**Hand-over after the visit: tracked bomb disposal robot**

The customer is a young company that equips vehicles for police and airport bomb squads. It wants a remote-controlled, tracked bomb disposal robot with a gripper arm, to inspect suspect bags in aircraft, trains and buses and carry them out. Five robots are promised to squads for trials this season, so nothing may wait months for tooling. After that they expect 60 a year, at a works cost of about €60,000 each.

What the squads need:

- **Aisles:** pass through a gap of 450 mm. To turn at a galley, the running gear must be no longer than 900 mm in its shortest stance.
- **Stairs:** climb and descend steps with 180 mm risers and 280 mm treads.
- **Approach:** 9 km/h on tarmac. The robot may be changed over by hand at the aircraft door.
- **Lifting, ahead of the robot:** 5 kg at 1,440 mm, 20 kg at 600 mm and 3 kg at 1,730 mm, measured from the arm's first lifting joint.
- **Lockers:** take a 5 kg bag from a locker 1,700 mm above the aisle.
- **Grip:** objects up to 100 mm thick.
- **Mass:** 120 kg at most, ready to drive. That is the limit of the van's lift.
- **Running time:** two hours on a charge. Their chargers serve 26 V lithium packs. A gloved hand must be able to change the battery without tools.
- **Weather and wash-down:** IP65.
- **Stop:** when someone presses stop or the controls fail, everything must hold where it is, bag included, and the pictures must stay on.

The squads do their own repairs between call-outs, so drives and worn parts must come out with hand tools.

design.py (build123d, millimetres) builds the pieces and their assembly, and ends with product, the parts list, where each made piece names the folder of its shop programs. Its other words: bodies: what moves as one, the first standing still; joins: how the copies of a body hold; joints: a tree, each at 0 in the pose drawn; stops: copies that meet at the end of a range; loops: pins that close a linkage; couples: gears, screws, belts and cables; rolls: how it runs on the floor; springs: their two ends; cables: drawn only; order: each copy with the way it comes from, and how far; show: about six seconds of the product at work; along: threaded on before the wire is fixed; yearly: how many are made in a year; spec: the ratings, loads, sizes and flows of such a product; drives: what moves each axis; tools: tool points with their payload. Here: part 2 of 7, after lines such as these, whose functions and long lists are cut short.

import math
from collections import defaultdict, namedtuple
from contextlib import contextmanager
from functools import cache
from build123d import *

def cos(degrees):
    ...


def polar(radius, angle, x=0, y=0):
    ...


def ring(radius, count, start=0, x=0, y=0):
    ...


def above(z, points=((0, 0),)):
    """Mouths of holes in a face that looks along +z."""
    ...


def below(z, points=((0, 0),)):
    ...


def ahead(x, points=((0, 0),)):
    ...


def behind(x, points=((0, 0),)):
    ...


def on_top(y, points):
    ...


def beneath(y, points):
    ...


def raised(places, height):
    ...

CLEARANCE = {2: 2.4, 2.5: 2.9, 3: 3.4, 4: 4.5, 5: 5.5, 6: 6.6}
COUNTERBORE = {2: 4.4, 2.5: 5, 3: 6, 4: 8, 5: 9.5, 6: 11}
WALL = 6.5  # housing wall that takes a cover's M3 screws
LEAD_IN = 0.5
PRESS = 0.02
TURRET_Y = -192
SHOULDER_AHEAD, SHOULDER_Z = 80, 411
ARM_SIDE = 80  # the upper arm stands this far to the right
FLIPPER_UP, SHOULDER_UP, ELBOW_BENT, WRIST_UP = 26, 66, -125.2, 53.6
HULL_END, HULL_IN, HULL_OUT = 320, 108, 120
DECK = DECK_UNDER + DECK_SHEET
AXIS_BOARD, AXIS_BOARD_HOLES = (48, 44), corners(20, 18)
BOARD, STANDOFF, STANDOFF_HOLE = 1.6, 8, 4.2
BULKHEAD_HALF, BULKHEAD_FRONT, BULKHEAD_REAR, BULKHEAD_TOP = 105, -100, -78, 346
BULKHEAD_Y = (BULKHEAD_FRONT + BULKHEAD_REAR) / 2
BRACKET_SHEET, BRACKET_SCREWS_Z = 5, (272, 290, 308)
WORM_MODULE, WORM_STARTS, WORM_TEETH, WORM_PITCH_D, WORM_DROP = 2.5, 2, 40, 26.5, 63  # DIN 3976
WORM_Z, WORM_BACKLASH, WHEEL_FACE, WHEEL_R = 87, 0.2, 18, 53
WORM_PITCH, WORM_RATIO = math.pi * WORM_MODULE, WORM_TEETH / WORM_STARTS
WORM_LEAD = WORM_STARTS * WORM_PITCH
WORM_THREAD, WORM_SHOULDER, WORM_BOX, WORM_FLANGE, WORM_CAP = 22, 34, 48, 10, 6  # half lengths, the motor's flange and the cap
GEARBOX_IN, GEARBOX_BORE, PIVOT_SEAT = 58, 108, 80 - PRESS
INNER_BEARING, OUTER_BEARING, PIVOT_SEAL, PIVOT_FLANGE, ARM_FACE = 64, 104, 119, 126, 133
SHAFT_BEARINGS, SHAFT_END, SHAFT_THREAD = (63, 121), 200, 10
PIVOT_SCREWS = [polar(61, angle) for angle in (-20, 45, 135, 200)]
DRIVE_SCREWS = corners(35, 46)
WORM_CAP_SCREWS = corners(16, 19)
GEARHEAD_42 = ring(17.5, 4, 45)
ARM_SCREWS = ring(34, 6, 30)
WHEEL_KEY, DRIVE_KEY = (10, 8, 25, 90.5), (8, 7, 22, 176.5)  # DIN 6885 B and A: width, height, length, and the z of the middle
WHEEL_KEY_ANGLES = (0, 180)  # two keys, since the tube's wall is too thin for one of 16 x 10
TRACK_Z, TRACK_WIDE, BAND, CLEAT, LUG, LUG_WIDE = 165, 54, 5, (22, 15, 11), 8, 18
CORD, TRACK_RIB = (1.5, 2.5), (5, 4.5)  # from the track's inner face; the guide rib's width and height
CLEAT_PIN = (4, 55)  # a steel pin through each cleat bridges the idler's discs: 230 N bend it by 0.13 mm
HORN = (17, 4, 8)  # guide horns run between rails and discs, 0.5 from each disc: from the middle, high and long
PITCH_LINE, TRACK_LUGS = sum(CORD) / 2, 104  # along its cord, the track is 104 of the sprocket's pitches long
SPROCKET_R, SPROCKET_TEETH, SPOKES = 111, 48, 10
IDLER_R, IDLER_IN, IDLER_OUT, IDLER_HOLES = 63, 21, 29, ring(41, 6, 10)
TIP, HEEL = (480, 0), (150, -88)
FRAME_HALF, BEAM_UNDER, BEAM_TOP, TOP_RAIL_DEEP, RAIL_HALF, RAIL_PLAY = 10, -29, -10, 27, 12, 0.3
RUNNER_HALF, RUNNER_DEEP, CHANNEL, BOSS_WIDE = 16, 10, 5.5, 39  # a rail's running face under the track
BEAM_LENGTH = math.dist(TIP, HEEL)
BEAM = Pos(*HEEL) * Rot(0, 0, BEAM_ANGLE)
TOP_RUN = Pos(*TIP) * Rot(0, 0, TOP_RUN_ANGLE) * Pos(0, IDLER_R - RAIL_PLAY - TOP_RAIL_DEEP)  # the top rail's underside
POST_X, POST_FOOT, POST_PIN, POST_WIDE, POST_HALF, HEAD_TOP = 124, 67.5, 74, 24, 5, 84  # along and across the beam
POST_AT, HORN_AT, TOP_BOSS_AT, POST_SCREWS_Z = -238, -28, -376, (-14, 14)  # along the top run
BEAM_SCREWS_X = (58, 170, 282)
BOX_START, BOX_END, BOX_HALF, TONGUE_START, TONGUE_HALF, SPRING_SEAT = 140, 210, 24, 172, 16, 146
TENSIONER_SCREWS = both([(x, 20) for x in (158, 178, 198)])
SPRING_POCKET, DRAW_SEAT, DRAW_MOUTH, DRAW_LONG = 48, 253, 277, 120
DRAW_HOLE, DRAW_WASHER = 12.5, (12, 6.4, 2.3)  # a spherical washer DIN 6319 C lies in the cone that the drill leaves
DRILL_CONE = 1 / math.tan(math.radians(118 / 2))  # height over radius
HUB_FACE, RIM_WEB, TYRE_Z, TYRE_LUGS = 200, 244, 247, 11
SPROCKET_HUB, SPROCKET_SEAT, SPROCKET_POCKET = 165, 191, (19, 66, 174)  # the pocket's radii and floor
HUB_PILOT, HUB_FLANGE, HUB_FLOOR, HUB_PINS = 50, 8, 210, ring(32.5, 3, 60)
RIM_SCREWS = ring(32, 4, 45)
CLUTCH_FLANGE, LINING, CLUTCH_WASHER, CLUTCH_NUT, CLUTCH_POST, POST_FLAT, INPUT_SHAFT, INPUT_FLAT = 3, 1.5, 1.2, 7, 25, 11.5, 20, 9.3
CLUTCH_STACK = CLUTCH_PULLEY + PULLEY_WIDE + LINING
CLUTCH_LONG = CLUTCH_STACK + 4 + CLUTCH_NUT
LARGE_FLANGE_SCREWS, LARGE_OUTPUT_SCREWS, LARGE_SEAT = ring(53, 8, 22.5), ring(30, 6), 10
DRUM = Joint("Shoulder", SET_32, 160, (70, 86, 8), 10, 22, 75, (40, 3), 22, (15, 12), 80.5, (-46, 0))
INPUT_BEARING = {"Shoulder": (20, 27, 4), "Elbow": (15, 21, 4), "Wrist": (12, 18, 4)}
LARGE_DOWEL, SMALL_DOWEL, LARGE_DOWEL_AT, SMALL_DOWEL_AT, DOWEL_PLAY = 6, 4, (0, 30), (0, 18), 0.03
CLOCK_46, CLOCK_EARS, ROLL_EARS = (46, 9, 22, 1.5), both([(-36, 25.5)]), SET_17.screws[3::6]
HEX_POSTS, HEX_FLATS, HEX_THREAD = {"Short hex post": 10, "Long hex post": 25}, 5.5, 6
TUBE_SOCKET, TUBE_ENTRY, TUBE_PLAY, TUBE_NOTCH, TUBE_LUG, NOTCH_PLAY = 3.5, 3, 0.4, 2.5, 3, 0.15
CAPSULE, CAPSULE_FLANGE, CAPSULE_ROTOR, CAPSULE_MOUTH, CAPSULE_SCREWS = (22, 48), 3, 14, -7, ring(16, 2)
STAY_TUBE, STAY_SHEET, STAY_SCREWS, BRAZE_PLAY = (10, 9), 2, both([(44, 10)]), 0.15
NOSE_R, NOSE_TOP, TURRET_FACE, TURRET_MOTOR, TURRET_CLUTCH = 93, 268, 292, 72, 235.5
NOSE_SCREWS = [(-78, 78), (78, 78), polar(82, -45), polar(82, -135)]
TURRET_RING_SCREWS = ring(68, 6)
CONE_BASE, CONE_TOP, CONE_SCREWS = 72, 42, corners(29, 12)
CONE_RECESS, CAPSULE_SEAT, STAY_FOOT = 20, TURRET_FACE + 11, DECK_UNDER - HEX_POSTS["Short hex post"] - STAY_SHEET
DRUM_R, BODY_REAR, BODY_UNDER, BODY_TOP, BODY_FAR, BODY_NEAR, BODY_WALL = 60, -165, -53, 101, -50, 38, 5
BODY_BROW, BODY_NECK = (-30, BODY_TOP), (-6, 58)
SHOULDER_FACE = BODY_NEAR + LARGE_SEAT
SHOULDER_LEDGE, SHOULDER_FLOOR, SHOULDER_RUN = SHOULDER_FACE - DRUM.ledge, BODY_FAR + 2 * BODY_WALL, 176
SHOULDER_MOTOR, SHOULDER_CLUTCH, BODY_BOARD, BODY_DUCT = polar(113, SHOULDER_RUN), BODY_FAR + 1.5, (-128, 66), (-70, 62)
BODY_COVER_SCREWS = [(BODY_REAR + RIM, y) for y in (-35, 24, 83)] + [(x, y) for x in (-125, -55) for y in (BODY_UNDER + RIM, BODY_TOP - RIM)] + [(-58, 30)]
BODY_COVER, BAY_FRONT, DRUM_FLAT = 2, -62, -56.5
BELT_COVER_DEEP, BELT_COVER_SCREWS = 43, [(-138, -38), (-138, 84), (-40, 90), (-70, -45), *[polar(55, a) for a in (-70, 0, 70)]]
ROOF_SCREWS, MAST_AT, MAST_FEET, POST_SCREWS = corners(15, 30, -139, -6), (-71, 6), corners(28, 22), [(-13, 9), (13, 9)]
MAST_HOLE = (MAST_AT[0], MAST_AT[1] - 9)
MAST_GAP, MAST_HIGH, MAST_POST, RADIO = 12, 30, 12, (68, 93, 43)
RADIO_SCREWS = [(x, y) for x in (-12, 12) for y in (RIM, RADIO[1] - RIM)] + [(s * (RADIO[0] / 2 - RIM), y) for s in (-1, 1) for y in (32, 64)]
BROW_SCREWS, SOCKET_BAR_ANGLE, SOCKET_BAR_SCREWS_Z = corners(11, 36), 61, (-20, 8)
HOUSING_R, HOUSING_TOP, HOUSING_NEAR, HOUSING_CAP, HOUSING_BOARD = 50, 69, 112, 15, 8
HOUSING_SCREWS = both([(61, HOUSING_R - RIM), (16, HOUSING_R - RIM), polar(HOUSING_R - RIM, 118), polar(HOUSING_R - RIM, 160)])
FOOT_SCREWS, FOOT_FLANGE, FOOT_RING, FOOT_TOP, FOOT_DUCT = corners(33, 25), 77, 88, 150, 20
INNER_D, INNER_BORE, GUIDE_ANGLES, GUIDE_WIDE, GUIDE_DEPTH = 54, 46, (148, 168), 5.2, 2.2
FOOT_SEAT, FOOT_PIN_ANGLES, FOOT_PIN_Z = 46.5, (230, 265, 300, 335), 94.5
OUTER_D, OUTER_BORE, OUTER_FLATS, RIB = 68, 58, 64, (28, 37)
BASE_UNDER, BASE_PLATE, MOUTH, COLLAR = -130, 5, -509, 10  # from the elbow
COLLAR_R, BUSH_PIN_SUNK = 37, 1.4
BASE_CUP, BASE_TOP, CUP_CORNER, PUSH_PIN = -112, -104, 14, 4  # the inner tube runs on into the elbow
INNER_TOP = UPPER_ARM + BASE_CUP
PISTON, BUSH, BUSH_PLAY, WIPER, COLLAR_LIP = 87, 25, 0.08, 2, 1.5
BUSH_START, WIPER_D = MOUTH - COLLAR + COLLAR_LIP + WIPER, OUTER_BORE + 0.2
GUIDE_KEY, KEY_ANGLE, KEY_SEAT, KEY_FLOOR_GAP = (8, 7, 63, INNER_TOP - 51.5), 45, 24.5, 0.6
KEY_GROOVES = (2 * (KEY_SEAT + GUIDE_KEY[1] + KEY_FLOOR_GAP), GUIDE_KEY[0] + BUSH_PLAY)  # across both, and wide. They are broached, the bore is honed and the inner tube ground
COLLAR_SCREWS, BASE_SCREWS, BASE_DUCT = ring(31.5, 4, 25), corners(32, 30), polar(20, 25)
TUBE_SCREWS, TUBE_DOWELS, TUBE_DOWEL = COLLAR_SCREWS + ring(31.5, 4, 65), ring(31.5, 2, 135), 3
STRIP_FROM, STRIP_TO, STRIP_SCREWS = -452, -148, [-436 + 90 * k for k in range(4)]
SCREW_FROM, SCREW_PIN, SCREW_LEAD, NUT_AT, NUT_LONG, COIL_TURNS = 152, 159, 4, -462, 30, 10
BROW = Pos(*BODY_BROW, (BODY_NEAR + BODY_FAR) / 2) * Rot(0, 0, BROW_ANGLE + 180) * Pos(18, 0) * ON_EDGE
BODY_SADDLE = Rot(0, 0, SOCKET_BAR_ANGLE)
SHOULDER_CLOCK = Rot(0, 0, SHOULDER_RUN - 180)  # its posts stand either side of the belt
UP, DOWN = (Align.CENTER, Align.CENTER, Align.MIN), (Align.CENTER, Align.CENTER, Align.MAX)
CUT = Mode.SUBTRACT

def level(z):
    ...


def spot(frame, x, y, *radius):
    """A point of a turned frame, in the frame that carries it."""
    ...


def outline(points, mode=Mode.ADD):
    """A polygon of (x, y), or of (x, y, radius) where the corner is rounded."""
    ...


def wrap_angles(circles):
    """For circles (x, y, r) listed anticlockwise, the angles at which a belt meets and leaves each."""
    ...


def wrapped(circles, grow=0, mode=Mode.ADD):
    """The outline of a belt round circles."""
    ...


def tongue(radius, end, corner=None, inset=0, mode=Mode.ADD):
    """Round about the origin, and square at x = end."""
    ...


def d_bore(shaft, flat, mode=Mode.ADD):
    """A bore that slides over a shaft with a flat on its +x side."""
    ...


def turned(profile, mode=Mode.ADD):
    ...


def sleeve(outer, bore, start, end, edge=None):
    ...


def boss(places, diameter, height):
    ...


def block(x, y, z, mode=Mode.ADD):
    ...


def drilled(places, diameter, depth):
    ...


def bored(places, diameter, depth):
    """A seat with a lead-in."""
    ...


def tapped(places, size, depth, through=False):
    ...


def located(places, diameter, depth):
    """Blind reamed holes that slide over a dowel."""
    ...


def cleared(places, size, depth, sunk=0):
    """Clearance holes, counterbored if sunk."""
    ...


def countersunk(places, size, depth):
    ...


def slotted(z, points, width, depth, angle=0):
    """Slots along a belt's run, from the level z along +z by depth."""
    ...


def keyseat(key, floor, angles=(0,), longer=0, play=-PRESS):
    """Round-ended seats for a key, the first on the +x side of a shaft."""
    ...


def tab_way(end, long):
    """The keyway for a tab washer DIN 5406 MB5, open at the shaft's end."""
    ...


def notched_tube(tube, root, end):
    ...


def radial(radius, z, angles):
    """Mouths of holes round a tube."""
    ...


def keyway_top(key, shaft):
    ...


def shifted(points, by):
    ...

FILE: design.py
@cache
def make_slotted_bracket():
    with BuildPart() as bracket:
        with BuildSketch():  # x is forward
            outline([(97, 261, 2), (97, 316, 2), (21, 323, 4), (21, 393, 3), (11, 403, 3), (-26, 403, 3), (-36, 393, 3), (-36, 275, 48), (60, 261)])
            with Locations((-7, 358)):
                RectangleRounded(20, 70, 7, mode=CUT)
        extrude(amount=BRACKET_SHEET)
        cleared(above(BRACKET_SHEET, [(-BULKHEAD_Y, z) for z in BRACKET_SCREWS_Z]), 4, BRACKET_SHEET)
    return bracket.part


# ================================================================ flipper pivot and track drive
WORM_END = Pos(-WORM_BOX, -WORM_DROP, WORM_Z) * Rot(0, -90, 0)  # the face that carries the motor's flange
CAP_END = Pos(WORM_BOX, -WORM_DROP, WORM_Z) * Rot(0, 90, 0)


@cache
def make_worm_housing():
    with BuildPart() as housing:
        with BuildSketch(level(GEARBOX_IN)):
            outline([(s * x, y, r) for s in (1, -1) for x, y, r in ((WORM_BOX, -87, 1), (WORM_BOX, -31, 8.5), (64, -31, 6), (64, 62, 32))[::s]])
        extrude(amount=HULL_IN - GEARBOX_IN)
        with BuildSketch(level(GEARBOX_IN)):
            Rectangle(140, 180)
            outline([(-WORM_BOX, -90), (WORM_BOX, -90), (WORM_BOX, 54, 12), (-WORM_BOX, 54, 12)], CUT)
        extrude(amount=15, mode=CUT)
        bored(above(HULL_IN), GEARBOX_BORE, HULL_IN - INNER_BEARING - 13)
        bored(above(INNER_BEARING + 13), PIVOT_SEAT, 13)
        bored(below(GEARBOX_IN), 74, INNER_BEARING - GEARBOX_IN)
        bored([WORM_END, CAP_END], 35, WORM_BOX)
        tapped([end * place for end in (WORM_END, CAP_END) for place in above(0, WORM_CAP_SCREWS)], 3, 8)
        tapped(above(HULL_IN, PIVOT_SCREWS), 6, 14)
        tapped(below(GEARBOX_IN, DRIVE_SCREWS), 5, 9)
    return housing.part


def worm_lid(thickness):
    """A plate with a spigot that holds a worm bearing's outer ring."""
    with BuildSketch() as plate:
        RectangleRounded(42, 46, 3)
    extrude(plate.sketch, amount=thickness)
    turned([(14.5, 0), (17.48, 0), (17.48, -4, LEAD_IN), (14.5, -4)])


@cache
def make_worm_cap():
    with BuildPart() as cap:
        worm_lid(WORM_CAP)
        cleared(above(WORM_CAP, WORM_CAP_SCREWS), 3, WORM_CAP)
    return cap.part


@cache
def make_worm_motor_flange():
    with BuildPart() as flange:
        worm_lid(WORM_FLANGE)
        bored(above(WORM_FLANGE), 24, WORM_FLANGE)
        cleared(above(WORM_FLANGE, WORM_CAP_SCREWS), 3, WORM_FLANGE, sunk=6)
        cleared(below(-4, GEARHEAD_42), 4, WORM_FLANGE + 4, sunk=8)
    return flange.part


def half_thread(radius):
    """Half the thickness of the worm's thread along its axis, without backlash."""
    return WORM_PITCH / 4 - (radius - WORM_PITCH_D / 2) * math.tan(math.radians(20))


@cache
def make_worm():
    tip, root, end = WORM_PITCH_D / 2 + WORM_MODULE, WORM_PITCH_D / 2 - 1.25 * WORM_MODULE, WORM_SHOULDER + 10
    gap = lambda r: WORM_PITCH / 2 - half_thread(r) + WORM_BACKLASH / 2
    section = Plane.XZ * Face(Wire.make_polygon([(root, -gap(root)), (tip + 0.5, -gap(tip + 0.5)), (tip + 0.5, gap(tip + 0.5)), (root, gap(root))]))
    groove = Solid.sweep(section, Wire([Edge.make_helix(WORM_LEAD, WORM_LEAD, root)]), is_frenet=True)
    with BuildPart() as worm:
        half = [(8.5, end, LEAD_IN), (8.5, WORM_SHOULDER), (10, WORM_SHOULDER), (10, WORM_THREAD), (tip, WORM_THREAD, 1)]
        turned([(0, end), *half, *[(r, -z, *c) for r, z, *c in half[::-1]], (0, -end)])
        for turn in range(-5, 4):
            add(Pos(0, 0, turn * WORM_PITCH) * groove, mode=CUT)
        drilled(above(end), 10.05, 16)  # takes the gearmotor's shaft
        block((-10, 10), (-2.05, 2.05), (end - 7, end), CUT)  # and its cross pin
    return worm.part


def hobbed_gap(z):
    """The gap on +x that the worm's thread sweeps out of the wheel, at z from its middle plane."""
    pitch, reach = WORM_MODULE * WORM_TEETH / 2, WORM_PITCH_D / 2 + 1.25 * WORM_MODULE
    root = WORM_DROP - math.sqrt(reach ** 2 - z ** 2)

    def flank(radius, side):
        swept = []
        for angle in range(-40, 41):
            x, y = polar(radius, angle)
            if (r := math.hypot(WORM_DROP - x, z)) <= reach + WORM_MODULE / 4:
                thread = WORM_LEAD * math.atan2(z, WORM_DROP - x) / (2 * math.pi) + side * (half_thread(r) + 0.05)
                swept.append(side * (angle + math.degrees((thread - y) / pitch)))
        return Vector(*polar(radius, side * max(swept)), WORM_Z + z)

    radii = [root + (WHEEL_R + 0.5 - root) * k / 4 for k in range(5)]
    rising, falling = [flank(r, -1) for r in radii], [flank(r, 1) for r in radii[::-1]]
    return Face(Wire([Edge.make_spline(rising), Edge.make_line(rising[-1], falling[0]), Edge.make_spline(falling), Edge.make_line(falling[-1], rising[0])]))


@cache
def make_worm_wheel():  # a stock wheel, since the shop's hob cannot cut a throat: 360 MPa on its flanks at 150 N m and 480 at 270, by DIN 3996
    start, low, high = INNER_BEARING + 13, WORM_Z - WHEEL_FACE / 2, WORM_Z + WHEEL_FACE / 2
    with BuildPart() as gap:
        loft([hobbed_gap((WHEEL_FACE + 1) * k / 6) for k in range(-3, 4)])
    with BuildPart() as wheel:
        turned([(0, start), (32.5, start), (32.5, low), (WHEEL_R, low), (WHEEL_R, high), (36, high), (36, OUTER_BEARING - 1), (32.5, OUTER_BEARING - 1), (32.5, OUTER_BEARING), (0, OUTER_BEARING)])
        with Locations((0, 0, WORM_Z)):  # throat
            Torus(WORM_DROP, WORM_PITCH_D / 2 - WORM_MODULE, mode=CUT)
        with PolarLocations(0, WORM_TEETH, 180 / WORM_TEETH):
            add(gap.part, mode=CUT)
        bored(above(OUTER_BEARING) + below(start), 55.02, OUTER_BEARING - start)
        block((-keyway_top(WHEEL_KEY, 55), keyway_top(WHEEL_KEY, 55)), (-WHEEL_KEY[0] / 2, WHEEL_KEY[0] / 2), (start, OUTER_BEARING), CUT)
    return wheel.part


@cache
def make_pivot_flange():
    with BuildPart() as flange:
        turned([(PIVOT_SEAT / 2, OUTER_BEARING, LEAD_IN), (GEARBOX_BORE / 2 - 0.06, OUTER_BEARING, LEAD_IN), (GEARBOX_BORE / 2 - 0.06, HULL_OUT), (68, HULL_OUT), (68, PIVOT_FLANGE, 1),
                (37.5, PIVOT_FLANGE, LEAD_IN), (37.5, PIVOT_SEAL), (36, PIVOT_SEAL), (36, OUTER_BEARING + 13), (PIVOT_SEAT / 2, OUTER_BEARING + 13)])
        cleared(above(PIVOT_FLANGE, PIVOT_SCREWS), 6, PIVOT_FLANGE - HULL_OUT)
    return flange.part


@cache
def make_pivot_tube():
    start, shoulder = INNER_BEARING - 6.5, OUTER_BEARING + 13
    with BuildPart() as tube:
        turned([(19, start), (27.5, start, LEAD_IN), (27.5, INNER_BEARING - 2.1), (26, INNER_BEARING - 2.1), (26, INNER_BEARING), (27.5, INNER_BEARING),  # DIN 471 groove
                (27.5, shoulder), (30, shoulder, LEAD_IN), (30, PIVOT_FLANGE + 1), (42, PIVOT_FLANGE + 1), (42, ARM_FACE, LEAD_IN),
                (21, ARM_FACE, LEAD_IN), (21, SHAFT_BEARINGS[0]), (19, SHAFT_BEARINGS[0])])
        keyseat(WHEEL_KEY, 23.5, WHEEL_KEY_ANGLES, longer=WHEEL_KEY[0])
        tapped(above(ARM_FACE, ARM_SCREWS), 6, ARM_FACE - PIVOT_FLANGE - 1, through=True)
    return tube.part


@cache
def make_drive_shaft():
    start = GEARBOX_IN - 14
    with BuildPart() as shaft:
        turned([(0, start), (10, start, 1), (10, GEARBOX_IN + 1), (12.5, GEARBOX_IN + 1, LEAD_IN), (12.5, SHAFT_BEARINGS[0] + 9), (14.5, SHAFT_BEARINGS[0] + 9),
                (14.5, SHAFT_BEARINGS[1]), (12.5, SHAFT_BEARINGS[1]), (12.5, SHAFT_END, 1), (0, SHAFT_END)])
        for side in (-1, 1):  # flats for the gearmotor's socket
            block((-11, 11), sorted((side * 8, side * 11)), (start, GEARBOX_IN), CUT)
        keyseat(DRIVE_KEY, 8.5)
        tab_way(SHAFT_END, 18)  # it runs out in the key's seat
        tapped(above(SHAFT_END), 10, 20)  # for the wheel's screw; the outside is threaded M25 x 1.5 for the sprocket's locknut
    return shaft.part


@cache
def make_seal_sleeve():
    with BuildPart() as land:
        sleeve(30, 25.02, SHAFT_BEARINGS[1] + 9, SPROCKET_HUB, LEAD_IN)
    return land.part


# ================================================================ flipper
TONGUE_PLAY, BOX_COVER = 0.1, 4
COVER_SEAT = TRACK_Z + FRAME_HALF
BOX_TOP = COVER_SEAT - TONGUE_PLAY  # the tongue stands proud of the box, so that the cover clamps it

@cache
def make_flipper_arm():
    face, way = ARM_FACE + 12, TONGUE_HALF + TONGUE_PLAY
    with BuildPart() as arm:
        with BuildSketch(level(ARM_FACE)):
            wrapped([(0, 0, 48), (95, 0, BOX_HALF - 1)])
            outline([(60, -BOX_HALF), (BOX_END, -BOX_HALF, 2), (BOX_END, BOX_HALF, 2), (60, BOX_HALF)])
        extrude(amount=face - ARM_FACE)
        with BuildSketch(level(face)):
            outline([(BOX_START, -BOX_HALF), (BOX_END, -BOX_HALF, 2), (BOX_END, BOX_HALF, 2), (BOX_START, BOX_HALF)])
        extrude(amount=BOX_TOP - face)
        block((165, BOX_END), (-BOX_HALF, BOX_HALF), (ARM_FACE, TRACK_Z - 16), CUT)
        with BuildSketch(level(BOX_TOP)):  # way for the frame's tongue and the spring
            outline([(SPRING_SEAT, -way, 5.5), (BOX_END, -way), (BOX_END, way), (SPRING_SEAT, way, 5.5)])
        extrude(amount=TRACK_Z - FRAME_HALF - BOX_TOP, mode=CUT)
        turned([(0, ARM_FACE), (20.98, ARM_FACE), (20.98, SHAFT_BEARINGS[1] + 9, LEAD_IN), (0, SHAFT_BEARINGS[1] + 9)])
        drilled(above(face), 36, 16)
        bored(above(face), 40, 7)
        cleared(above(face, ARM_SCREWS), 6, face - ARM_FACE, sunk=6.5)
        tapped(above(BOX_TOP, TENSIONER_SCREWS), 4, 9)
        tapped(behind(BOX_START, [(0, TRACK_Z)]), 6, SPRING_SEAT - BOX_START, through=True)  # for the draw screw
    return arm.part


@cache
def make_tensioner_cover():
    with BuildPart() as cover:
        with BuildSketch():
            outline([(BOX_START + 3, -BOX_HALF, 4), (BOX_END - 3, -BOX_HALF, 4), (BOX_END - 3, BOX_HALF, 4), (BOX_START + 3, BOX_HALF, 4)])
            with Locations((SPRING_SEAT + 7, 0)):
                RectangleRounded(13, 26, 4, mode=CUT)
        extrude(amount=BOX_COVER)
        cleared(above(BOX_COVER, TENSIONER_SCREWS), 4, BOX_COVER)
    return cover.part


FLIPPER_PLANE = Plane(BEAM.inverse())  # the frame and its post are drawn along the beam
HORN_SCREW = [BEAM.inverse() * TOP_RUN * place for place in on_top(0, [(HORN_AT, 0)])]
POST_HEAD_SCREWS = [BEAM.inverse() * TOP_RUN * place for place in beneath(-4, [(POST_AT, z) for z in POST_SCREWS_Z])]


@cache
def make_flipper_frame():
    b, t, tip = (lambda *point: spot(BEAM, *point)), (lambda *point: spot(TOP_RUN, *point)), BEAM_LENGTH
    with BuildPart() as frame:
        with BuildSketch(FLIPPER_PLANE):
            outline([b(-20, BEAM_UNDER, 8), b(tip + 20, BEAM_UNDER, 8), b(tip + 20, 20, 19), b(tip - 6, 20, 4.5), t(HORN_AT + 11, 0, 1), t(HORN_AT - 12, 0, 1),
                     t(HORN_AT - 12, -7, 3), b(tip - 23, 10, 6), b(tip - 24, BEAM_TOP, 6), b(199, BEAM_TOP, 10), b(POST_X + 15, 49, 4.5), b(POST_X + 15, HEAD_TOP, 2),
                     b(POST_X - 17, HEAD_TOP, 2), (226, TONGUE_HALF, 4.5), (TONGUE_START, TONGUE_HALF, 1), (TONGUE_START, -TONGUE_HALF, 1), (233, -TONGUE_HALF, 6),
                     b(118, BEAM_TOP, 11), b(22, BEAM_TOP, 8), b(20, 20, 14), b(-20, 20, 19)])
        extrude(amount=FRAME_HALF, both=True)
        for side in (-1, 1):
            with BuildSketch(FLIPPER_PLANE.offset(side * FRAME_HALF)):
                outline([(240, -19, 4.5), b(124, BEAM_TOP - 4, 12), b(30, BEAM_TOP - 4, 4.5), b(30, BEAM_UNDER - 2), b(tip - 30, BEAM_UNDER - 2),
                         b(tip - 30, BEAM_TOP - 4, 4.5), b(197, BEAM_TOP - 4, 12), b(POST_X + 11, 47, 4.5)])
            extrude(amount=-side * 6, mode=CUT)
        axles = [(0, 0), (tip, 0)]
        drilled(above(FRAME_HALF, axles), 24, 2 * FRAME_HALF)
        bored(above(FRAME_HALF, axles) + below(-FRAME_HALF, axles), 28, 8)
        with BuildSketch(Plane.XZ.offset(-POST_FOOT)):  # fork for the post
            with Locations((POST_X + 5, 0)):
                SlotOverall(POST_WIDE + 22, 2 * POST_HALF + 0.1)
        extrude(amount=-30, mode=CUT)
        drilled(above(FRAME_HALF, [(POST_X, POST_PIN)]), 8.1, 2 * FRAME_HALF)
        mouth, shoulder = BEAM.inverse() * ahead(DRAW_MOUTH)[0], DRAW_MOUTH - DRAW_SEAT + DRAW_WASHER[2] - (DRAW_HOLE - DRAW_WASHER[1]) / 2 * DRILL_CONE
        cleared([mouth], 6, DRAW_MOUTH - TONGUE_START - SPRING_POCKET + 3)
        drilled([mouth], DRAW_HOLE, shoulder)
        with Locations(mouth * Pos(0, 0, -shoulder)):
            Cone(0, DRAW_HOLE / 2, DRAW_HOLE / 2 * DRILL_CONE, align=DOWN, mode=CUT)
        drilled([BEAM.inverse() * place for place in behind(TONGUE_START)], 16.5, SPRING_POCKET)  # for the spring
        tapped(beneath(BEAM_UNDER, [(x, 0) for x in BEAM_SCREWS_X]) + HORN_SCREW, 4, 10)
    return frame.part


@cache
def make_rail_post():
    t = lambda *point: spot(BEAM.inverse() * TOP_RUN, *point)
    with BuildPart() as post:
        with BuildSketch():
            outline([t(POST_AT - 17, 0), t(POST_AT - 17, -4), t(POST_AT + 17, -4), t(POST_AT + 17, 0)])
        extrude(amount=20, both=True)
        with BuildSketch():
            outline([(POST_X - POST_WIDE / 2, POST_FOOT, 1), (POST_X + POST_WIDE / 2, POST_FOOT, 1), t(POST_AT + 12, -4, 3.2),
                     t(POST_AT + 17, -4), t(POST_AT + 17, 0), t(POST_AT - 17, 0), t(POST_AT - 17, -4), t(POST_AT - 12, -4, 3.2)])
        extrude(amount=POST_HALF, both=True)
        drilled(above(POST_HALF, [(POST_X, POST_PIN)]), 8.1, 2 * POST_HALF)
        cleared(POST_HEAD_SCREWS, 4, 4)
    return post.part


def slide_rail(start, end, deep, bosses):
    """A rail on z = 0, with a channel in its top for the track's lugs."""
    for half, low in ((RAIL_HALF, 0), (RUNNER_HALF, deep - RUNNER_DEEP)):
        with BuildSketch(level(low)) as plan:
            with Locations(((start + end) / 2, 0)):
                Rectangle(end - start, 2 * half)
            with Locations(*[(x, 0) for x in bosses]):
                SlotOverall(BOSS_WIDE, 20, rotation=90)
            fillet([v for v in plan.vertices() if abs(abs(v.Y) - half) < 0.01 and start + 1 < v.X < end - 1], 4.5)
        extrude(plan.sketch, amount=deep - CHANNEL - low)
    block((start, end), (-RUNNER_HALF, RUNNER_HALF), (deep - CHANNEL, deep))
    with BuildSketch(level(deep)) as channel:  # flared at both ends
        side = [(start, LUG_WIDE / 2 + 2.5), (start + 12, LUG_WIDE / 2 + 0.5), (end - 12, LUG_WIDE / 2 + 0.5), (end, LUG_WIDE / 2 + 2.5)]
        outline([(x, -y) for x, y in side] + side[::-1])
    extrude(channel.sketch, amount=-CHANNEL, mode=CUT)


@cache
def make_top_rail():
    with BuildPart() as rail:
        slide_rail(TOP_BOSS_AT - 15, HORN_AT + 14, TOP_RAIL_DEEP, (TOP_BOSS_AT, POST_AT))
        cleared(above(TOP_RAIL_DEEP - CHANNEL, [(HORN_AT, 0)]), 4, TOP_RAIL_DEEP, sunk=TOP_RAIL_DEEP - CHANNEL - 12)
        tapped(below(0, [(POST_AT, z) for z in POST_SCREWS_Z]), 4, 14)
    return rail.part


BOTTOM_RAIL_DEEP = IDLER_R - RAIL_PLAY + BEAM_UNDER


@cache
def make_bottom_rail():
    with BuildPart() as rail:
        slide_rail(16, BEAM_LENGTH - 16, BOTTOM_RAIL_DEEP, BEAM_SCREWS_X[:1])
        cleared(above(BOTTOM_RAIL_DEEP - CHANNEL, [(x, 0) for x in BEAM_SCREWS_X]), 4, BOTTOM_RAIL_DEEP, sunk=BOTTOM_RAIL_DEEP - CHANNEL - 12)
    return rail.part


AXLE_HALF, IDLER_SEAT, IDLER_WEB = 19, IDLER_OUT - 5, IDLER_OUT - 4.5


@cache
def make_idler_disc():
    with BuildPart() as disc:
        turned([(6, FRAME_HALF, LEAD_IN), (8, FRAME_HALF), (8, FRAME_HALF + 2), (13, FRAME_HALF + 2), (17, IDLER_IN), (17, IDLER_WEB), (IDLER_R - 4, IDLER_WEB), (IDLER_R - 4, IDLER_IN), (IDLER_R, IDLER_IN, LEAD_IN), (IDLER_R, IDLER_OUT, 2),
                (14, IDLER_OUT), (10, IDLER_SEAT), (2.75, IDLER_SEAT), (2.75, AXLE_HALF), (6, AXLE_HALF)])
        bored(above(IDLER_OUT, IDLER_HOLES), 28, IDLER_OUT - IDLER_WEB)
    return disc.part


@cache
def make_idler_axle():
    with BuildPart() as axle:
        sleeve(12, 0, -AXLE_HALF, AXLE_HALF, LEAD_IN)
        tapped(above(AXLE_HALF) + below(-AXLE_HALF), 5, 10)
    return axle.part


@cache
def make_sprocket():
    inner, outer = TRACK_Z - RAIL_HALF, TRACK_Z + RAIL_HALF
    (hub, step, floor), groove = SPROCKET_POCKET, TRACK_RIB[0] / 2 + 0.5
    with BuildPart() as sprocket:
        turned([(12.5, SPROCKET_HUB, LEAD_IN), (hub, SPROCKET_HUB), (hub, floor), (step, floor), (step, SPROCKET_HUB), (95, SPROCKET_HUB), (98, inner), (SPROCKET_R, inner, LEAD_IN),
                (SPROCKET_R, TRACK_Z - groove), (SPROCKET_R - 7, TRACK_Z - groove), (SPROCKET_R - 7, TRACK_Z + groove), (SPROCKET_R, TRACK_Z + groove), (SPROCKET_R, outer, LEAD_IN),
                (96, outer), (40, HUB_FACE - 6), (40, HUB_FACE, 1), (HUB_PILOT / 2, HUB_FACE, LEAD_IN), (HUB_PILOT / 2, SPROCKET_SEAT), (12.5, SPROCKET_SEAT, LEAD_IN)])
        with BuildSketch(level(inner)):
            with PolarLocations(SPROCKET_R - 1, SPROCKET_TEETH):
                Circle(LUG / 2 + 0.5)
            with PolarLocations(SPROCKET_R + 2.5, SPROCKET_TEETH):  # lead-in for the lugs
                Circle(5.6)
        extrude(amount=outer - inner, mode=CUT)
        with BuildSketch(mode=Mode.PRIVATE) as window:
            half = 180 / SPOKES
            edge = lambda x: x * math.tan(math.radians(half)) - 3.5 / cos(half)
            outline([(43, -edge(43), 5.5), (89, -edge(89), 5.5), (94, 0, 60), (89, edge(89), 5.5), (43, edge(43), 5.5)])
        with BuildSketch(level(inner)):
            with PolarLocations(0, SPOKES):
                add(window.sketch)
        extrude(amount=HUB_FACE - inner, mode=CUT)
        block((0, keyway_top(DRIVE_KEY, 25)), (-DRIVE_KEY[0] / 2, DRIVE_KEY[0] / 2), (inner, SPROCKET_SEAT), CUT)
        drilled(above(HUB_FACE, HUB_PINS), LARGE_DOWEL + 0.2, 9)  # for the wheel's drive pins
    return sprocket.part


TRACK_WHEELS = [(0, 0, SPROCKET_R), (*HEEL, IDLER_R), (*TIP, IDLER_R)]


def track_places():
    """Frames on the track's inner face, y outward, at even steps along its cord; they lie in the sprocket's notches."""
    wheels = [(x, y, r + PITCH_LINE) for x, y, r in TRACK_WHEELS]
    runs, angles = [], wrap_angles(wheels)
    for k, ((x, y, r), (start, end)) in enumerate(zip(wheels, angles)):
        nx, ny, nr = wheels[(k + 1) % 3]
        runs += [(math.radians(end - start) * r, x, y, r, start, True), (math.dist(polar(r, end, x, y), polar(nr, end, nx, ny)), x, y, r, end, False)]
    length, places = sum(run[0] for run in runs), []
    for k in range(TRACK_LUGS):
        s = (math.radians((180 - FLIPPER_UP % (360 / SPROCKET_TEETH) - angles[0][0]) % 360) * wheels[0][2] + k * length / TRACK_LUGS) % length
        for size, x, y, r, angle, bent in runs:
            if s <= size:
                places.append(Pos(x, y) * Rot(0, 0, angle - 90 + bent * math.degrees(s / r)) * Pos(0 if bent else -s, r - PITCH_LINE))
                break
            s -= size
    return places


def pin_places():
    return [place * Pos(0, BAND + 0.5) for place in track_places()[::2]]


def cord_band(mode=Mode.ADD):
    with BuildSketch(level(-TRACK_WIDE / 2)) as band:  # it stands on the mould's floor
        wrapped(TRACK_WHEELS, CORD[1])
        wrapped(TRACK_WHEELS, CORD[0], mode=CUT)
    extrude(band.sketch, amount=TRACK_WIDE - 2, mode=mode)


@cache
def make_track_cord():
    with BuildPart() as cord:
        cord_band()
    return cord.part


@cache
def make_track():
    places = track_places()
    foot, top, high = CLEAT
    with BuildPart() as cleat:
        with BuildSketch():
            outline([(-foot / 2, BAND - 2), (foot / 2, BAND - 2), (top / 2, BAND + high, 2), (-top / 2, BAND + high, 2)])
        extrude(amount=TRACK_WIDE / 2, both=True)
        with BuildSketch(Plane.YZ):
            outline([(0, -TRACK_WIDE / 2), (BAND + 2, -TRACK_WIDE / 2), (BAND + high + 1, 4 - TRACK_WIDE / 2), (BAND + high + 1, TRACK_WIDE / 2 - 4), (BAND + 2, TRACK_WIDE / 2), (0, TRACK_WIDE / 2)])
        extrude(amount=foot, both=True, mode=Mode.INTERSECT)
        inside, tall, long = HORN
        for side in (-1, 1):
            with BuildSketch(level(side * inside)):
                outline([(-long / 2, BAND - 1.5), (1 - long / 2, -tall, 1), (long / 2 - 1, -tall, 1), (long / 2, BAND - 1.5)])
            extrude(amount=IDLER_IN - 0.5 - inside, dir=(0, 0, side))
    with BuildPart() as track:
        with BuildSketch():
            wrapped(TRACK_WHEELS, BAND)
            wrapped(TRACK_WHEELS, mode=CUT)
        extrude(amount=TRACK_WIDE / 2, both=True)
        with BuildSketch():  # the rib runs in the sprocket's groove
            wrapped(TRACK_WHEELS, 1)
            wrapped(TRACK_WHEELS, -TRACK_RIB[1], mode=CUT)
        extrude(amount=TRACK_RIB[0] / 2, both=True)
        with Locations(*places[::2]):
            add(cleat.part)
        with Locations(*[place * Pos(0, -1) for place in places]):
            Cylinder(LUG / 2, LUG_WIDE)
        with Locations(*pin_places()):
            Cylinder(CLEAT_PIN[0] / 2 - 0.1, TRACK_WIDE, mode=CUT)
        cord_band(CUT)
    return track.part


@cache
def make_wheel_hub():
    """It centres in the sprocket, three pins drive it and one screw holds it; without it nothing stands beyond the sprocket's face."""
    pilot, flange = HUB_PILOT / 2 - 0.03, HUB_FACE + HUB_FLANGE
    with BuildPart() as hub:
        turned([(5.5, HUB_FACE + 1), (20, HUB_FACE + 1), (20, HUB_FACE - 6), (pilot, HUB_FACE - 6, LEAD_IN), (pilot, HUB_FACE), (39, HUB_FACE, 1), (39, flange), (23, flange),
                (23, RIM_WEB - 10), (39, RIM_WEB - 10), (39, RIM_WEB, 1), (21.95, RIM_WEB), (21.95, 293, 1), (18, 293, LEAD_IN), (18, HUB_FLOOR), (5.5, HUB_FLOOR)])
        drilled(below(HUB_FACE, HUB_PINS), LARGE_DOWEL - PRESS, HUB_FLANGE)
        tapped(above(RIM_WEB, RIM_SCREWS), 5, 10, through=True)
    return hub.part


# ================================================================ turret
@cache
def make_turret_housing():
    rear = BULKHEAD_FRONT - 3 - TURRET_Y
    with BuildPart() as housing:
        with BuildSketch(level(DECK)):
            outline([(-NOSE_R, -NOSE_R, NOSE_R), (NOSE_R, -NOSE_R, NOSE_R), (NOSE_R, rear, 10), (-NOSE_R, rear, 10)])
        extrude(amount=NOSE_TOP - DECK)
        chamfer(housing.edges().group_by(Axis.Z)[-1], 1)
        with BuildSketch(level(DECK)):  # room for the belt
            outline([(-74, -74, 74), (74, -74, 74), (74, 50, 12), (55, rear - 4, 12), (-55, rear - 4, 12), (-74, 50, 12)])
        extrude(amount=NOSE_TOP - DECK - 14, mode=CUT)
        bored(above(NOSE_TOP), 104, 14)
        tapped(above(NOSE_TOP, TURRET_RING_SCREWS), 6, 14, through=True)
        tapped(below(DECK, NOSE_SCREWS), 6, 13)
    return housing.part


TURRET_SEAT, TURRET_RING_TOP = TURRET_FACE - LARGE_SEAT, TURRET_FACE - 4


@cache
def make_turret_ring():
    with BuildPart() as collar:
        turned([(48, NOSE_TOP - 4), (51.94, NOSE_TOP - 4, LEAD_IN), (51.94, NOSE_TOP), (86, NOSE_TOP), (86, NOSE_TOP + 8, 2), (80, NOSE_TOP + 8), (80, TURRET_RING_TOP, 2),
                (60.2, TURRET_RING_TOP), (60.2, TURRET_SEAT), (48, TURRET_SEAT, LEAD_IN)])
        cleared(above(TURRET_RING_TOP, TURRET_RING_SCREWS), 6, TURRET_RING_TOP - NOSE_TOP, sunk=7)
        tapped(above(TURRET_SEAT, LARGE_FLANGE_SCREWS), 5, 10)
    return collar.part


CONE_FACE = SHOULDER_Z + BODY_UNDER


@cache
def make_turret_cone():
    with BuildPart() as cone:
        turned([(12, CAPSULE_SEAT), (CONE_RECESS, CAPSULE_SEAT), (CONE_RECESS, TURRET_FACE, LEAD_IN), (61.5, TURRET_FACE), (61.5, TURRET_FACE - 2.5), (CONE_BASE, TURRET_FACE - 2.5, LEAD_IN),
                (CONE_BASE, TURRET_FACE + 12), (CONE_TOP, TURRET_FACE + 46), (CONE_TOP, CONE_FACE, LEAD_IN), (15.98, CONE_FACE), (15.98, CONE_FACE + 3, LEAD_IN), (12, CONE_FACE + 3)])
        cleared(above(CONE_FACE, LARGE_OUTPUT_SCREWS), 6, CONE_FACE - TURRET_FACE, sunk=CONE_FACE - TURRET_FACE - 14)
        tapped(above(CONE_FACE, CONE_SCREWS), 6, 14)
        located(below(TURRET_FACE, [LARGE_DOWEL_AT]), LARGE_DOWEL, 9)
        tapped(below(CAPSULE_SEAT, CAPSULE_SCREWS), 3, 6)
    return cone.part


STAY_TOP = CAPSULE_SEAT + CAPSULE_MOUTH + TUBE_ENTRY


@cache
def make_stay_tube():
    with BuildPart() as tube:
        notched_tube(STAY_TUBE, STAY_FOOT, STAY_TOP)
    return tube.part


@cache
def make_stay_plate():
    with BuildPart() as plate:
        with BuildSketch():
            wrapped([(0, 0, STAY_TUBE[0]), *[(x, y, 5) for x, y in STAY_SCREWS[::-1]]])
        extrude(amount=STAY_SHEET)
        drilled(above(STAY_SHEET), STAY_TUBE[0] + BRAZE_PLAY, STAY_SHEET)
        cleared(above(STAY_SHEET, STAY_SCREWS), 3, STAY_SHEET)
    return plate.part


# ================================================================ shoulder
BODY_CORNERS = [(BODY_REAR, BODY_TOP, 10), (BODY_REAR, BODY_UNDER, 10)]
CONE_SEATS = [(-SHOULDER_AHEAD - y, -x) for x, y in CONE_SCREWS]
SADDLE_SCREWS = [BODY_SADDLE * place for place in ahead(DRUM_R, [(0, z) for z in SOCKET_BAR_SCREWS_Z])]


def drum_with(points):
    """The drum's circle joined to a polygon, with the hollow corners rounded for the cutter."""
    with BuildSketch() as plan:
        Circle(DRUM_R)
        outline(points)
        fillet([v for v in plan.vertices() if abs(math.hypot(v.X, v.Y) - DRUM_R) < 0.01 and abs(v.Y) > 1], 10.5)
    return plan.sketch


def flatted_drum(play, mode=Mode.ADD):
    with BuildSketch(mode=Mode.PRIVATE) as drum:
        Circle(DRUM_R + play)
        with Locations((DRUM_FLAT - play, 0)):
            Rectangle(DRUM_R, 2 * DRUM_R, align=(Align.MAX, Align.CENTER), mode=CUT)
    add(drum.sketch, mode=mode)


@cache
def make_shoulder_body():
    with BuildPart() as body:
        extrude(level(BODY_FAR) * drum_with([*BODY_CORNERS, (0, BODY_UNDER), BODY_NECK, (*BODY_BROW, 6)]), amount=BODY_NEAR - BODY_FAR, dir=(0, 0, 1))
        with BuildSketch(level(BODY_NEAR)):  # room for motor and board
            outline([(BODY_REAR + WALL, BODY_TOP - WALL, 8.5), (BODY_REAR + WALL, BODY_UNDER + 8, 8.5), (-55, BODY_UNDER + 8, 8.5), (-55, -32.5, 8.5), (BAY_FRONT, -25.5), (BAY_FRONT, BODY_TOP - WALL, 8.5)])
        extrude(amount=BODY_FAR + BODY_WALL - BODY_NEAR, mode=CUT)
        with BuildSketch(level(BODY_NEAR)):  # seat of the cover
            with Locations((-100, 0)):
                Rectangle(200, 240)
            flatted_drum(0, CUT)
        extrude(amount=-BODY_COVER, mode=CUT)
        bored(above(BODY_NEAR), DRUM.gear.across, BODY_NEAR - SHOULDER_LEDGE)
        drilled(above(SHOULDER_LEDGE), DRUM.gear.cup + 2, SHOULDER_LEDGE - SHOULDER_FLOOR)
        bored(above(SHOULDER_FLOOR), *INPUT_BEARING["Shoulder"][1:])
        drilled(above(SHOULDER_FLOOR), 24, BODY_WALL)
        drilled(below(BODY_FAR), 50, BODY_WALL)
        slotted(BODY_FAR, [SHOULDER_MOTOR], 24, BODY_WALL, SHOULDER_RUN)
        drilled(below(BODY_FAR, [BODY_DUCT]), 14, BODY_WALL)
        drilled(below(BODY_FAR, [DRUM.head]), 4, SHOULDER_LEDGE - BODY_FAR)  # for the encoder's lead
        slotted(BODY_FAR, shifted(GEARHEAD_42, SHOULDER_MOTOR), CLEARANCE[4], BODY_WALL, SHOULDER_RUN)
        tapped(below(BODY_FAR, BELT_COVER_SCREWS[:2] + BELT_COVER_SCREWS[3:4]), 3, BODY_WALL + 2, through=True)
        tapped(below(BODY_FAR, BELT_COVER_SCREWS[2:3] + BELT_COVER_SCREWS[4:]), 3, 8)
        tapped([SHOULDER_CLOCK * place for place in below(BODY_FAR, CLOCK_EARS)], 3, HEX_THREAD + 1)
        tapped(above(SHOULDER_LEDGE, DRUM.gear.screws), 5, 14.5)
        tapped(above(BODY_NEAR - BODY_COVER, BODY_COVER_SCREWS), 3, 7)
        bored(beneath(BODY_UNDER, [(-SHOULDER_AHEAD, 0)]), 32, 9)
        cleared(beneath(BODY_UNDER, CONE_SEATS), 6, 8)
        drilled(on_top(BODY_TOP, CONE_SEATS), COUNTERBORE[6], WALL + 9)  # for the driver
        drilled(on_top(BODY_TOP, [(MAST_HOLE[0], -MAST_HOLE[1])]), 12, WALL + 4)  # for the mast's cable
        tapped(on_top(BODY_TOP, ROOF_SCREWS), 4, WALL + 4, through=True)
        tapped([BROW * place for place in above(0, BROW_SCREWS)], 3, 6)
        tapped(SADDLE_SCREWS[:1], 4, 6)
        tapped(SADDLE_SCREWS[1:], 4, 6, through=True)
    return body.part


@cache
def make_body_cover():
    with BuildPart() as cover:
        with BuildSketch():
            outline([*BODY_CORNERS, (-40, BODY_UNDER), (-12, 68), (*BODY_BROW, 6)])
            flatted_drum(0.3, CUT)
        extrude(amount=BODY_COVER)
        cleared(above(BODY_COVER, BODY_COVER_SCREWS), 3, BODY_COVER)
        drilled(above(BODY_COVER, shifted(AXIS_BOARD_HOLES, BODY_BOARD)), STANDOFF_HOLE, BODY_COVER)
    return cover.part


@cache
def make_belt_cover():
    with BuildPart() as cover:
        extrude(drum_with([(-148, 97, 20), (-148, -50, 20), (0, -50), (-14, 50), (-14, 82, 4), (-26, 97, 4)]), amount=BELT_COVER_DEEP, dir=(0, 0, -1))
        chamfer(cover.edges().group_by(Axis.Z)[0], 1)
        with BuildSketch():
            outline([(-132, 82, 10), (-132, -38, 10), (49, -38, 38), (49, 42, 38), (-30, 42, 10), (-30, 82, 10)])
        extrude(amount=3 - BELT_COVER_DEEP, mode=CUT)
        cleared(below(-BELT_COVER_DEEP, BELT_COVER_SCREWS), 3, BELT_COVER_DEEP, sunk=BELT_COVER_DEEP - 15)
    return cover.part


@cache
def make_brow_plate():
    with BuildPart() as plate:
        with BuildSketch():
            RectangleRounded(30, BODY_NEAR - BODY_FAR - 4, 3)
        extrude(amount=2)
        cleared(above(2, BROW_SCREWS), 3, 2)
    return plate.part


SADDLE_Z, SADDLE_TOP = (-33, 21), DRUM_R + 6


@cache
def make_socket_bar():
    sockets = [polar(DRUM_R + 10, side * 13) for side in (-1, 1)]
    with BuildPart() as bar:
        with BuildSketch(level(SADDLE_Z[0])) as section:
            outline([(DRUM_R - 6, -22), (SADDLE_TOP, -22), (SADDLE_TOP, 22), (DRUM_R - 6, 22)])
            with Locations(*sockets):
                Circle(9)
            fillet([corner for corner in section.vertices() if abs(corner.X - SADDLE_TOP) < 0.01 and abs(corner.Y) < 13], 3.2)
            Circle(DRUM_R, mode=CUT)
        extrude(amount=SADDLE_Z[1] - SADDLE_Z[0])
        drilled(above(SADDLE_Z[1], sockets), 10, 30)
        cleared(ahead(SADDLE_TOP, [(0, z) for z in SOCKET_BAR_SCREWS_Z]), 4, 8)
    return bar.part


MAST_SCREWS = shifted(MAST_FEET, MAST_AT)


@cache
def make_roof_plate():
    with BuildPart() as plate:  # y is toward the robot's left
        with BuildSketch():
            outline([(BODY_REAR + 6, -BODY_NEAR, 4), (BODY_BROW[0] - 6, -BODY_NEAR, 4), (BODY_BROW[0] - 6, -BODY_FAR, 4), (BODY_REAR + 6, -BODY_FAR, 4)])
        extrude(amount=4)
        cleared(above(4, [(x, -z) for x, z in ROOF_SCREWS]), 4, 4)
        countersunk(below(0, MAST_SCREWS), 4, 4)
        drilled(above(4, [MAST_HOLE]), 12, 4)
    return plate.part


@cache
def make_mast_base():
    with BuildPart() as base:
        with BuildSketch():
            RectangleRounded(76, 66, 4)
        extrude(amount=7)
        with BuildSketch(level(7)):
            RectangleRounded(72, 62, 4)
        extrude(amount=MAST_HIGH - 7)
        boss(above(MAST_HIGH), 42, MAST_POST)
        with BuildSketch():
            RectangleRounded(44, 50, 8)
        extrude(amount=MAST_HIGH - 6, mode=CUT)
        drilled(above(MAST_HIGH + MAST_POST, [(0, -9)]), 8, MAST_POST + 6)
        cleared(above(MAST_HIGH + MAST_POST, [(x, -y) for x, y in POST_SCREWS]), 4, MAST_POST + 6)
        tapped(below(0, MAST_FEET), 4, 11)
    return base.part


MAST_CAMERA_SCREWS, MAST_DUCT = [(-22, 38), (-22, 78)], (-12, 24)


@cache
def make_radio_box():
    wide, high, deep = RADIO
    with BuildPart() as box:
        with BuildSketch():
            with Locations((0, high / 2)):
                RectangleRounded(wide, high, 8)
        extrude(amount=deep)
        with BuildSketch(level(deep)):
            with Locations((0, high / 2)):
                RectangleRounded(wide - 2 * WALL, high - 2 * WALL, 5.5)
        extrude(amount=3 - deep, mode=CUT)
        tapped(above(deep, RADIO_SCREWS), 3, 7)
        tapped(beneath(0, POST_SCREWS), 4, WALL, through=True)
        drilled(beneath(0, [(0, 9)]), 8, WALL)
        cleared(above(3, MAST_CAMERA_SCREWS), 3, 3)
        drilled(above(3, [MAST_DUCT]), 6, 3)
    return box.part

@cache
def make_radio_cover():
    with BuildPart() as cover:
        with BuildSketch():
            with Locations((0, RADIO[1] / 2)):
                RectangleRounded(*RADIO[:2], 8)
        extrude(amount=2)
        cleared(above(2, RADIO_SCREWS), 3, 2)
    return cover.part


@cache
def make_clutch_hub():
    with BuildPart() as hub:
        turned([(9, 0), (22, 0, LEAD_IN), (22, CLUTCH_FLANGE), (CLUTCH_POST / 2, CLUTCH_FLANGE), (CLUTCH_POST / 2, CLUTCH_LONG, 1), (9, CLUTCH_LONG)])
        with BuildSketch():
            d_bore(INPUT_SHAFT, INPUT_FLAT)
        extrude(amount=CLUTCH_LONG, mode=CUT)
        block((POST_FLAT, CLUTCH_POST), (-8, 8), (CLUTCH_STACK - 0.5, CLUTCH_LONG), CUT)  # drives the washer
        tab_way(CLUTCH_LONG, 12)
    return hub.part


@cache
def make_clutch_washer():
    with BuildPart() as washer:
        with BuildSketch():
            Circle(21)
            d_bore(CLUTCH_POST + 0.2, POST_FLAT + 0.1, CUT)
        extrude(amount=CLUTCH_WASHER)
    return washer.part


# ================================================================ upper arm
FOOT_SEATS = [(y, ARM_SIDE + z) for y, z in FOOT_SCREWS]


@cache
def make_shoulder_housing():
    with BuildPart() as housing:
        with BuildSketch(level(SHOULDER_FACE)):
            tongue(HOUSING_R, HOUSING_TOP, 1)
        extrude(amount=HOUSING_NEAR - SHOULDER_FACE)
        with BuildSketch(level(HOUSING_NEAR)):
            tongue(HOUSING_R, HOUSING_TOP - 14, 8.5, inset=WALL)
        extrude(amount=SHOULDER_FACE + 8 - HOUSING_NEAR, mode=CUT)
        bored(below(SHOULDER_FACE), 40, 8)
        cleared(below(SHOULDER_FACE, LARGE_OUTPUT_SCREWS), 6, 8)
        drilled(below(SHOULDER_FACE, [LARGE_DOWEL_AT]), LARGE_DOWEL + DOWEL_PLAY, 8)
        tapped(above(HOUSING_NEAR, HOUSING_SCREWS), 3, 7)
        bored(ahead(HOUSING_TOP, [(0, ARM_SIDE)]), 50, 14)
        tapped(ahead(HOUSING_TOP, FOOT_SEATS), 5, 10)
    return housing.part


@cache
def make_shoulder_cap():
    with BuildPart() as cap:
        with BuildSketch():
            tongue(HOUSING_R, HOUSING_TOP, 1)
        extrude(amount=3)
        with BuildSketch(level(3)):
            tongue(HOUSING_R, HOUSING_TOP, 4, inset=WALL + 0.5)
        extrude(amount=HOUSING_CAP - 3)
        chamfer(cap.edges().group_by(Axis.Z)[-1], 3)
        with BuildSketch():
            tongue(HOUSING_R, HOUSING_TOP - 14, 6.5, inset=WALL + 5)
        extrude(amount=HOUSING_CAP - 3, mode=CUT)
        cleared(above(3, HOUSING_SCREWS), 3, 3)
        drilled(above(HOUSING_CAP, shifted(AXIS_BOARD_HOLES, (HOUSING_BOARD, 0))), STANDOFF_HOLE, 3)
    return cap.part


@cache
def make_tube_foot():
    spigot = FOOT_SEAT / 2 - 0.03
    with BuildPart() as foot:
        with BuildSketch(level(HOUSING_TOP)):
            RectangleRounded(80, HOUSING_NEAR - SHOULDER_FACE, 7)
        extrude(amount=FOOT_FLANGE - HOUSING_TOP)
        turned([(0, HOUSING_TOP - 3), (24.94, HOUSING_TOP - 3, LEAD_IN), (24.94, FOOT_FLANGE), (31, FOOT_FLANGE), (31, FOOT_RING, 2), (spigot, FOOT_RING), (spigot, FOOT_TOP, 1), (0, FOOT_TOP)])
        with BuildSketch(level(FOOT_FLANGE)):  # recesses between the screws
            with Locations((-42, 0), (42, 0)):
                RectangleRounded(20, 30, 8.2)
        extrude(amount=-5, mode=CUT)
        drilled(below(HOUSING_TOP - 3), 36, FOOT_TOP - HOUSING_TOP - 3)
        drilled(above(FOOT_TOP), 18, 6)
        countersunk(above(FOOT_TOP, ring(13, 4, 45)), 3, 6)
        cleared(above(FOOT_FLANGE, FOOT_SCREWS), 5, FOOT_FLANGE - HOUSING_TOP)
        tapped(radial(spigot, FOOT_PIN_Z, FOOT_PIN_ANGLES), 5, 6, through=True)
        with BuildSketch(level(HOUSING_TOP - 3)):  # way for the trunk cable
            with Locations((FOOT_DUCT - 3, 0)):
                SlotOverall(13, 7)
        extrude(amount=FOOT_RING - HOUSING_TOP + 9, mode=CUT)
        with BuildSketch(Plane((16, 0, FOOT_TOP), x_dir=(0, 0, 1), z_dir=(1, 0, 0))):
            SlotOverall(2 * (FOOT_TOP - FOOT_RING - 1), 7)
        extrude(amount=8, mode=CUT)
    return foot.part


def grooves(turn=0):
    return Locations(*[Rot(0, 0, angle - turn) * Pos(INNER_D / 2, 0) for angle in GUIDE_ANGLES])


@cache
def make_inner_tube():
    """Its x axis runs through the keys."""
    with BuildPart() as tube:
        with BuildSketch(level(FOOT_RING)):
            Circle(INNER_D / 2)
            Circle(INNER_BORE / 2, mode=CUT)
            with grooves(KEY_ANGLE):
                Rectangle(2 * GUIDE_DEPTH, GUIDE_WIDE, mode=CUT)
        extrude(amount=INNER_TOP - FOOT_RING)
        bored(below(FOOT_RING), FOOT_SEAT, FOOT_TOP - FOOT_RING + 1)
        keyseat(GUIDE_KEY, KEY_SEAT, (0, 180), play=0.02)
        countersunk(radial(INNER_D / 2, FOOT_PIN_Z, [angle - KEY_ANGLE for angle in FOOT_PIN_ANGLES]), 5, 5)
    return tube.part


@cache
def make_piston_bush():  # the keys pass through it and hold it on the tube
    start, land, bore = INNER_TOP - PISTON, (OUTER_BORE - BUSH_PLAY) / 2, INNER_D / 2 + 0.01
    with BuildPart() as bush:
        turned([(bore, start, LEAD_IN), (land - 0.3, start), (land - 0.3, INNER_TOP - BUSH - 1), (land, INNER_TOP - BUSH), (land, INNER_TOP, LEAD_IN), (bore, INNER_TOP)])
        keyseat(GUIDE_KEY, KEY_SEAT, (0, 180), play=0.1)
    return bush.part


@cache
def make_guide_key():
    width, high, length, _ = GUIDE_KEY
    with BuildPart() as key:
        with BuildSketch():
            SlotOverall(length, width)
        extrude(amount=high)
    return key.part


BUSH_PINS = radial(COLLAR_R, MOUTH - 3.5, (0, 90, 180, 270))


@cache
def make_mouth_bush():
    with BuildPart() as bush:
        sleeve(OUTER_BORE - 0.02, INNER_D + BUSH_PLAY, BUSH_START, BUSH_START + BUSH, LEAD_IN)
        drilled(raised(BUSH_PINS, OUTER_BORE / 2 - COLLAR_R), 3.1, 3)
    return bush.part


@cache
def make_wiper():
    with BuildPart() as wiper:
        with BuildSketch():
            Circle(WIPER_D / 2)
            Circle(INNER_D / 2 - 0.2, mode=CUT)
            with grooves():  # tongues
                Rectangle(2 * GUIDE_DEPTH + 0.4, GUIDE_WIDE + 0.2)
            Circle(WIPER_D / 2, mode=Mode.INTERSECT)
        extrude(amount=WIPER)
    return wiper.part


@cache
def make_mouth_collar():
    start, lip = MOUTH - COLLAR, INNER_D / 2 + 0.4
    groove = [(COLLAR_R, MOUTH - 4.5), (COLLAR_R - 0.6, MOUTH - 4.5), (COLLAR_R - 0.6, MOUTH - 2.5), (COLLAR_R, MOUTH - 2.5)]
    with BuildPart() as collar:
        turned([(lip, start, LEAD_IN), (COLLAR_R, start, 1.5), *groove, (COLLAR_R, MOUTH), (OUTER_BORE / 2, MOUTH, LEAD_IN), (OUTER_BORE / 2, start + COLLAR_LIP), (lip, start + COLLAR_LIP)])
        cleared(below(start, COLLAR_SCREWS), 3, COLLAR)
        drilled(BUSH_PINS, COUNTERBORE[3], BUSH_PIN_SUNK)
        tapped(raised(BUSH_PINS, -BUSH_PIN_SUNK), 3, 8, through=True)
    return collar.part


RIB_SIDES = (0, -90)  # the rear, and the left
STRIP_SEATS = [place for z in STRIP_SCREWS for place in on_top(RIB[0] / 2, [(RIB[1] - 2.5, z)]) + beneath(-RIB[0] / 2, [(RIB[1] - 2.5, z)])]


@cache
def make_outer_tube():
    with BuildPart() as tube:
        with BuildSketch(level(MOUTH)):
            Circle(OUTER_D / 2)
            with Locations(*[Rot(0, 0, side) * Pos(OUTER_D / 4, 0) for side in RIB_SIDES]):  # where the ribs are milled off
                Rectangle(OUTER_D / 2, RIB[0])
            Rectangle(OUTER_FLATS, OUTER_FLATS, mode=Mode.INTERSECT)
            Circle(OUTER_BORE / 2, mode=CUT)
            Rectangle(*KEY_GROOVES, rotation=KEY_ANGLE, mode=CUT)  # grooves for the keys
        extrude(amount=BASE_UNDER - MOUTH)
        with BuildSketch(level(STRIP_FROM)):  # ribs that carry the strips
            with Locations(*[Rot(0, 0, side) * Pos(RIB[1] - 3.5, 0) for side in RIB_SIDES]):
                Rectangle(7, RIB[0])
        extrude(amount=STRIP_TO - STRIP_FROM)
        tapped(below(MOUTH, COLLAR_SCREWS), 3, 8)
        tapped(above(BASE_UNDER, TUBE_SCREWS), 3, 10)
        drilled(above(BASE_UNDER, TUBE_DOWELS), TUBE_DOWEL - PRESS, 6)
        tapped([Rot(0, 0, side) * place for side in RIB_SIDES for place in STRIP_SEATS], 2.5, 6)
    return tube.part


@cache
def make_tube_strip():
    half = RIB[0] / 2
    with BuildPart() as strip:
        with BuildSketch(level(STRIP_FROM)):
            outline([(OUTER_FLATS / 2 - 0.5, -half - 2), (RIB[1] + 2, -half - 2, 1), (RIB[1] + 2, half + 2, 1), (OUTER_FLATS / 2 - 0.5, half + 2),
                     (OUTER_FLATS / 2 - 0.5, half), (RIB[1], half), (RIB[1], -half), (OUTER_FLATS / 2 - 0.5, -half)])
        extrude(amount=STRIP_TO - STRIP_FROM)
        cleared(raised(STRIP_SEATS, 2), 2.5, 2)
    return strip.part


PUSH_PIN_Z = (BASE_CUP + BASE_TOP) / 2
NUT_SCREWS = ahead(14, [(0, NUT_AT + NUT_LONG / 2)]) + behind(-14, [(0, NUT_AT + NUT_LONG / 2)])


@cache
def make_push_tube():
    with BuildPart() as tube:
        sleeve(28, 24, NUT_AT, BASE_TOP)
        drilled(radial(14, PUSH_PIN_Z, (90, 270)), PUSH_PIN + 0.1, 3)
        cleared(NUT_SCREWS, 3, 3)
    return tube.part
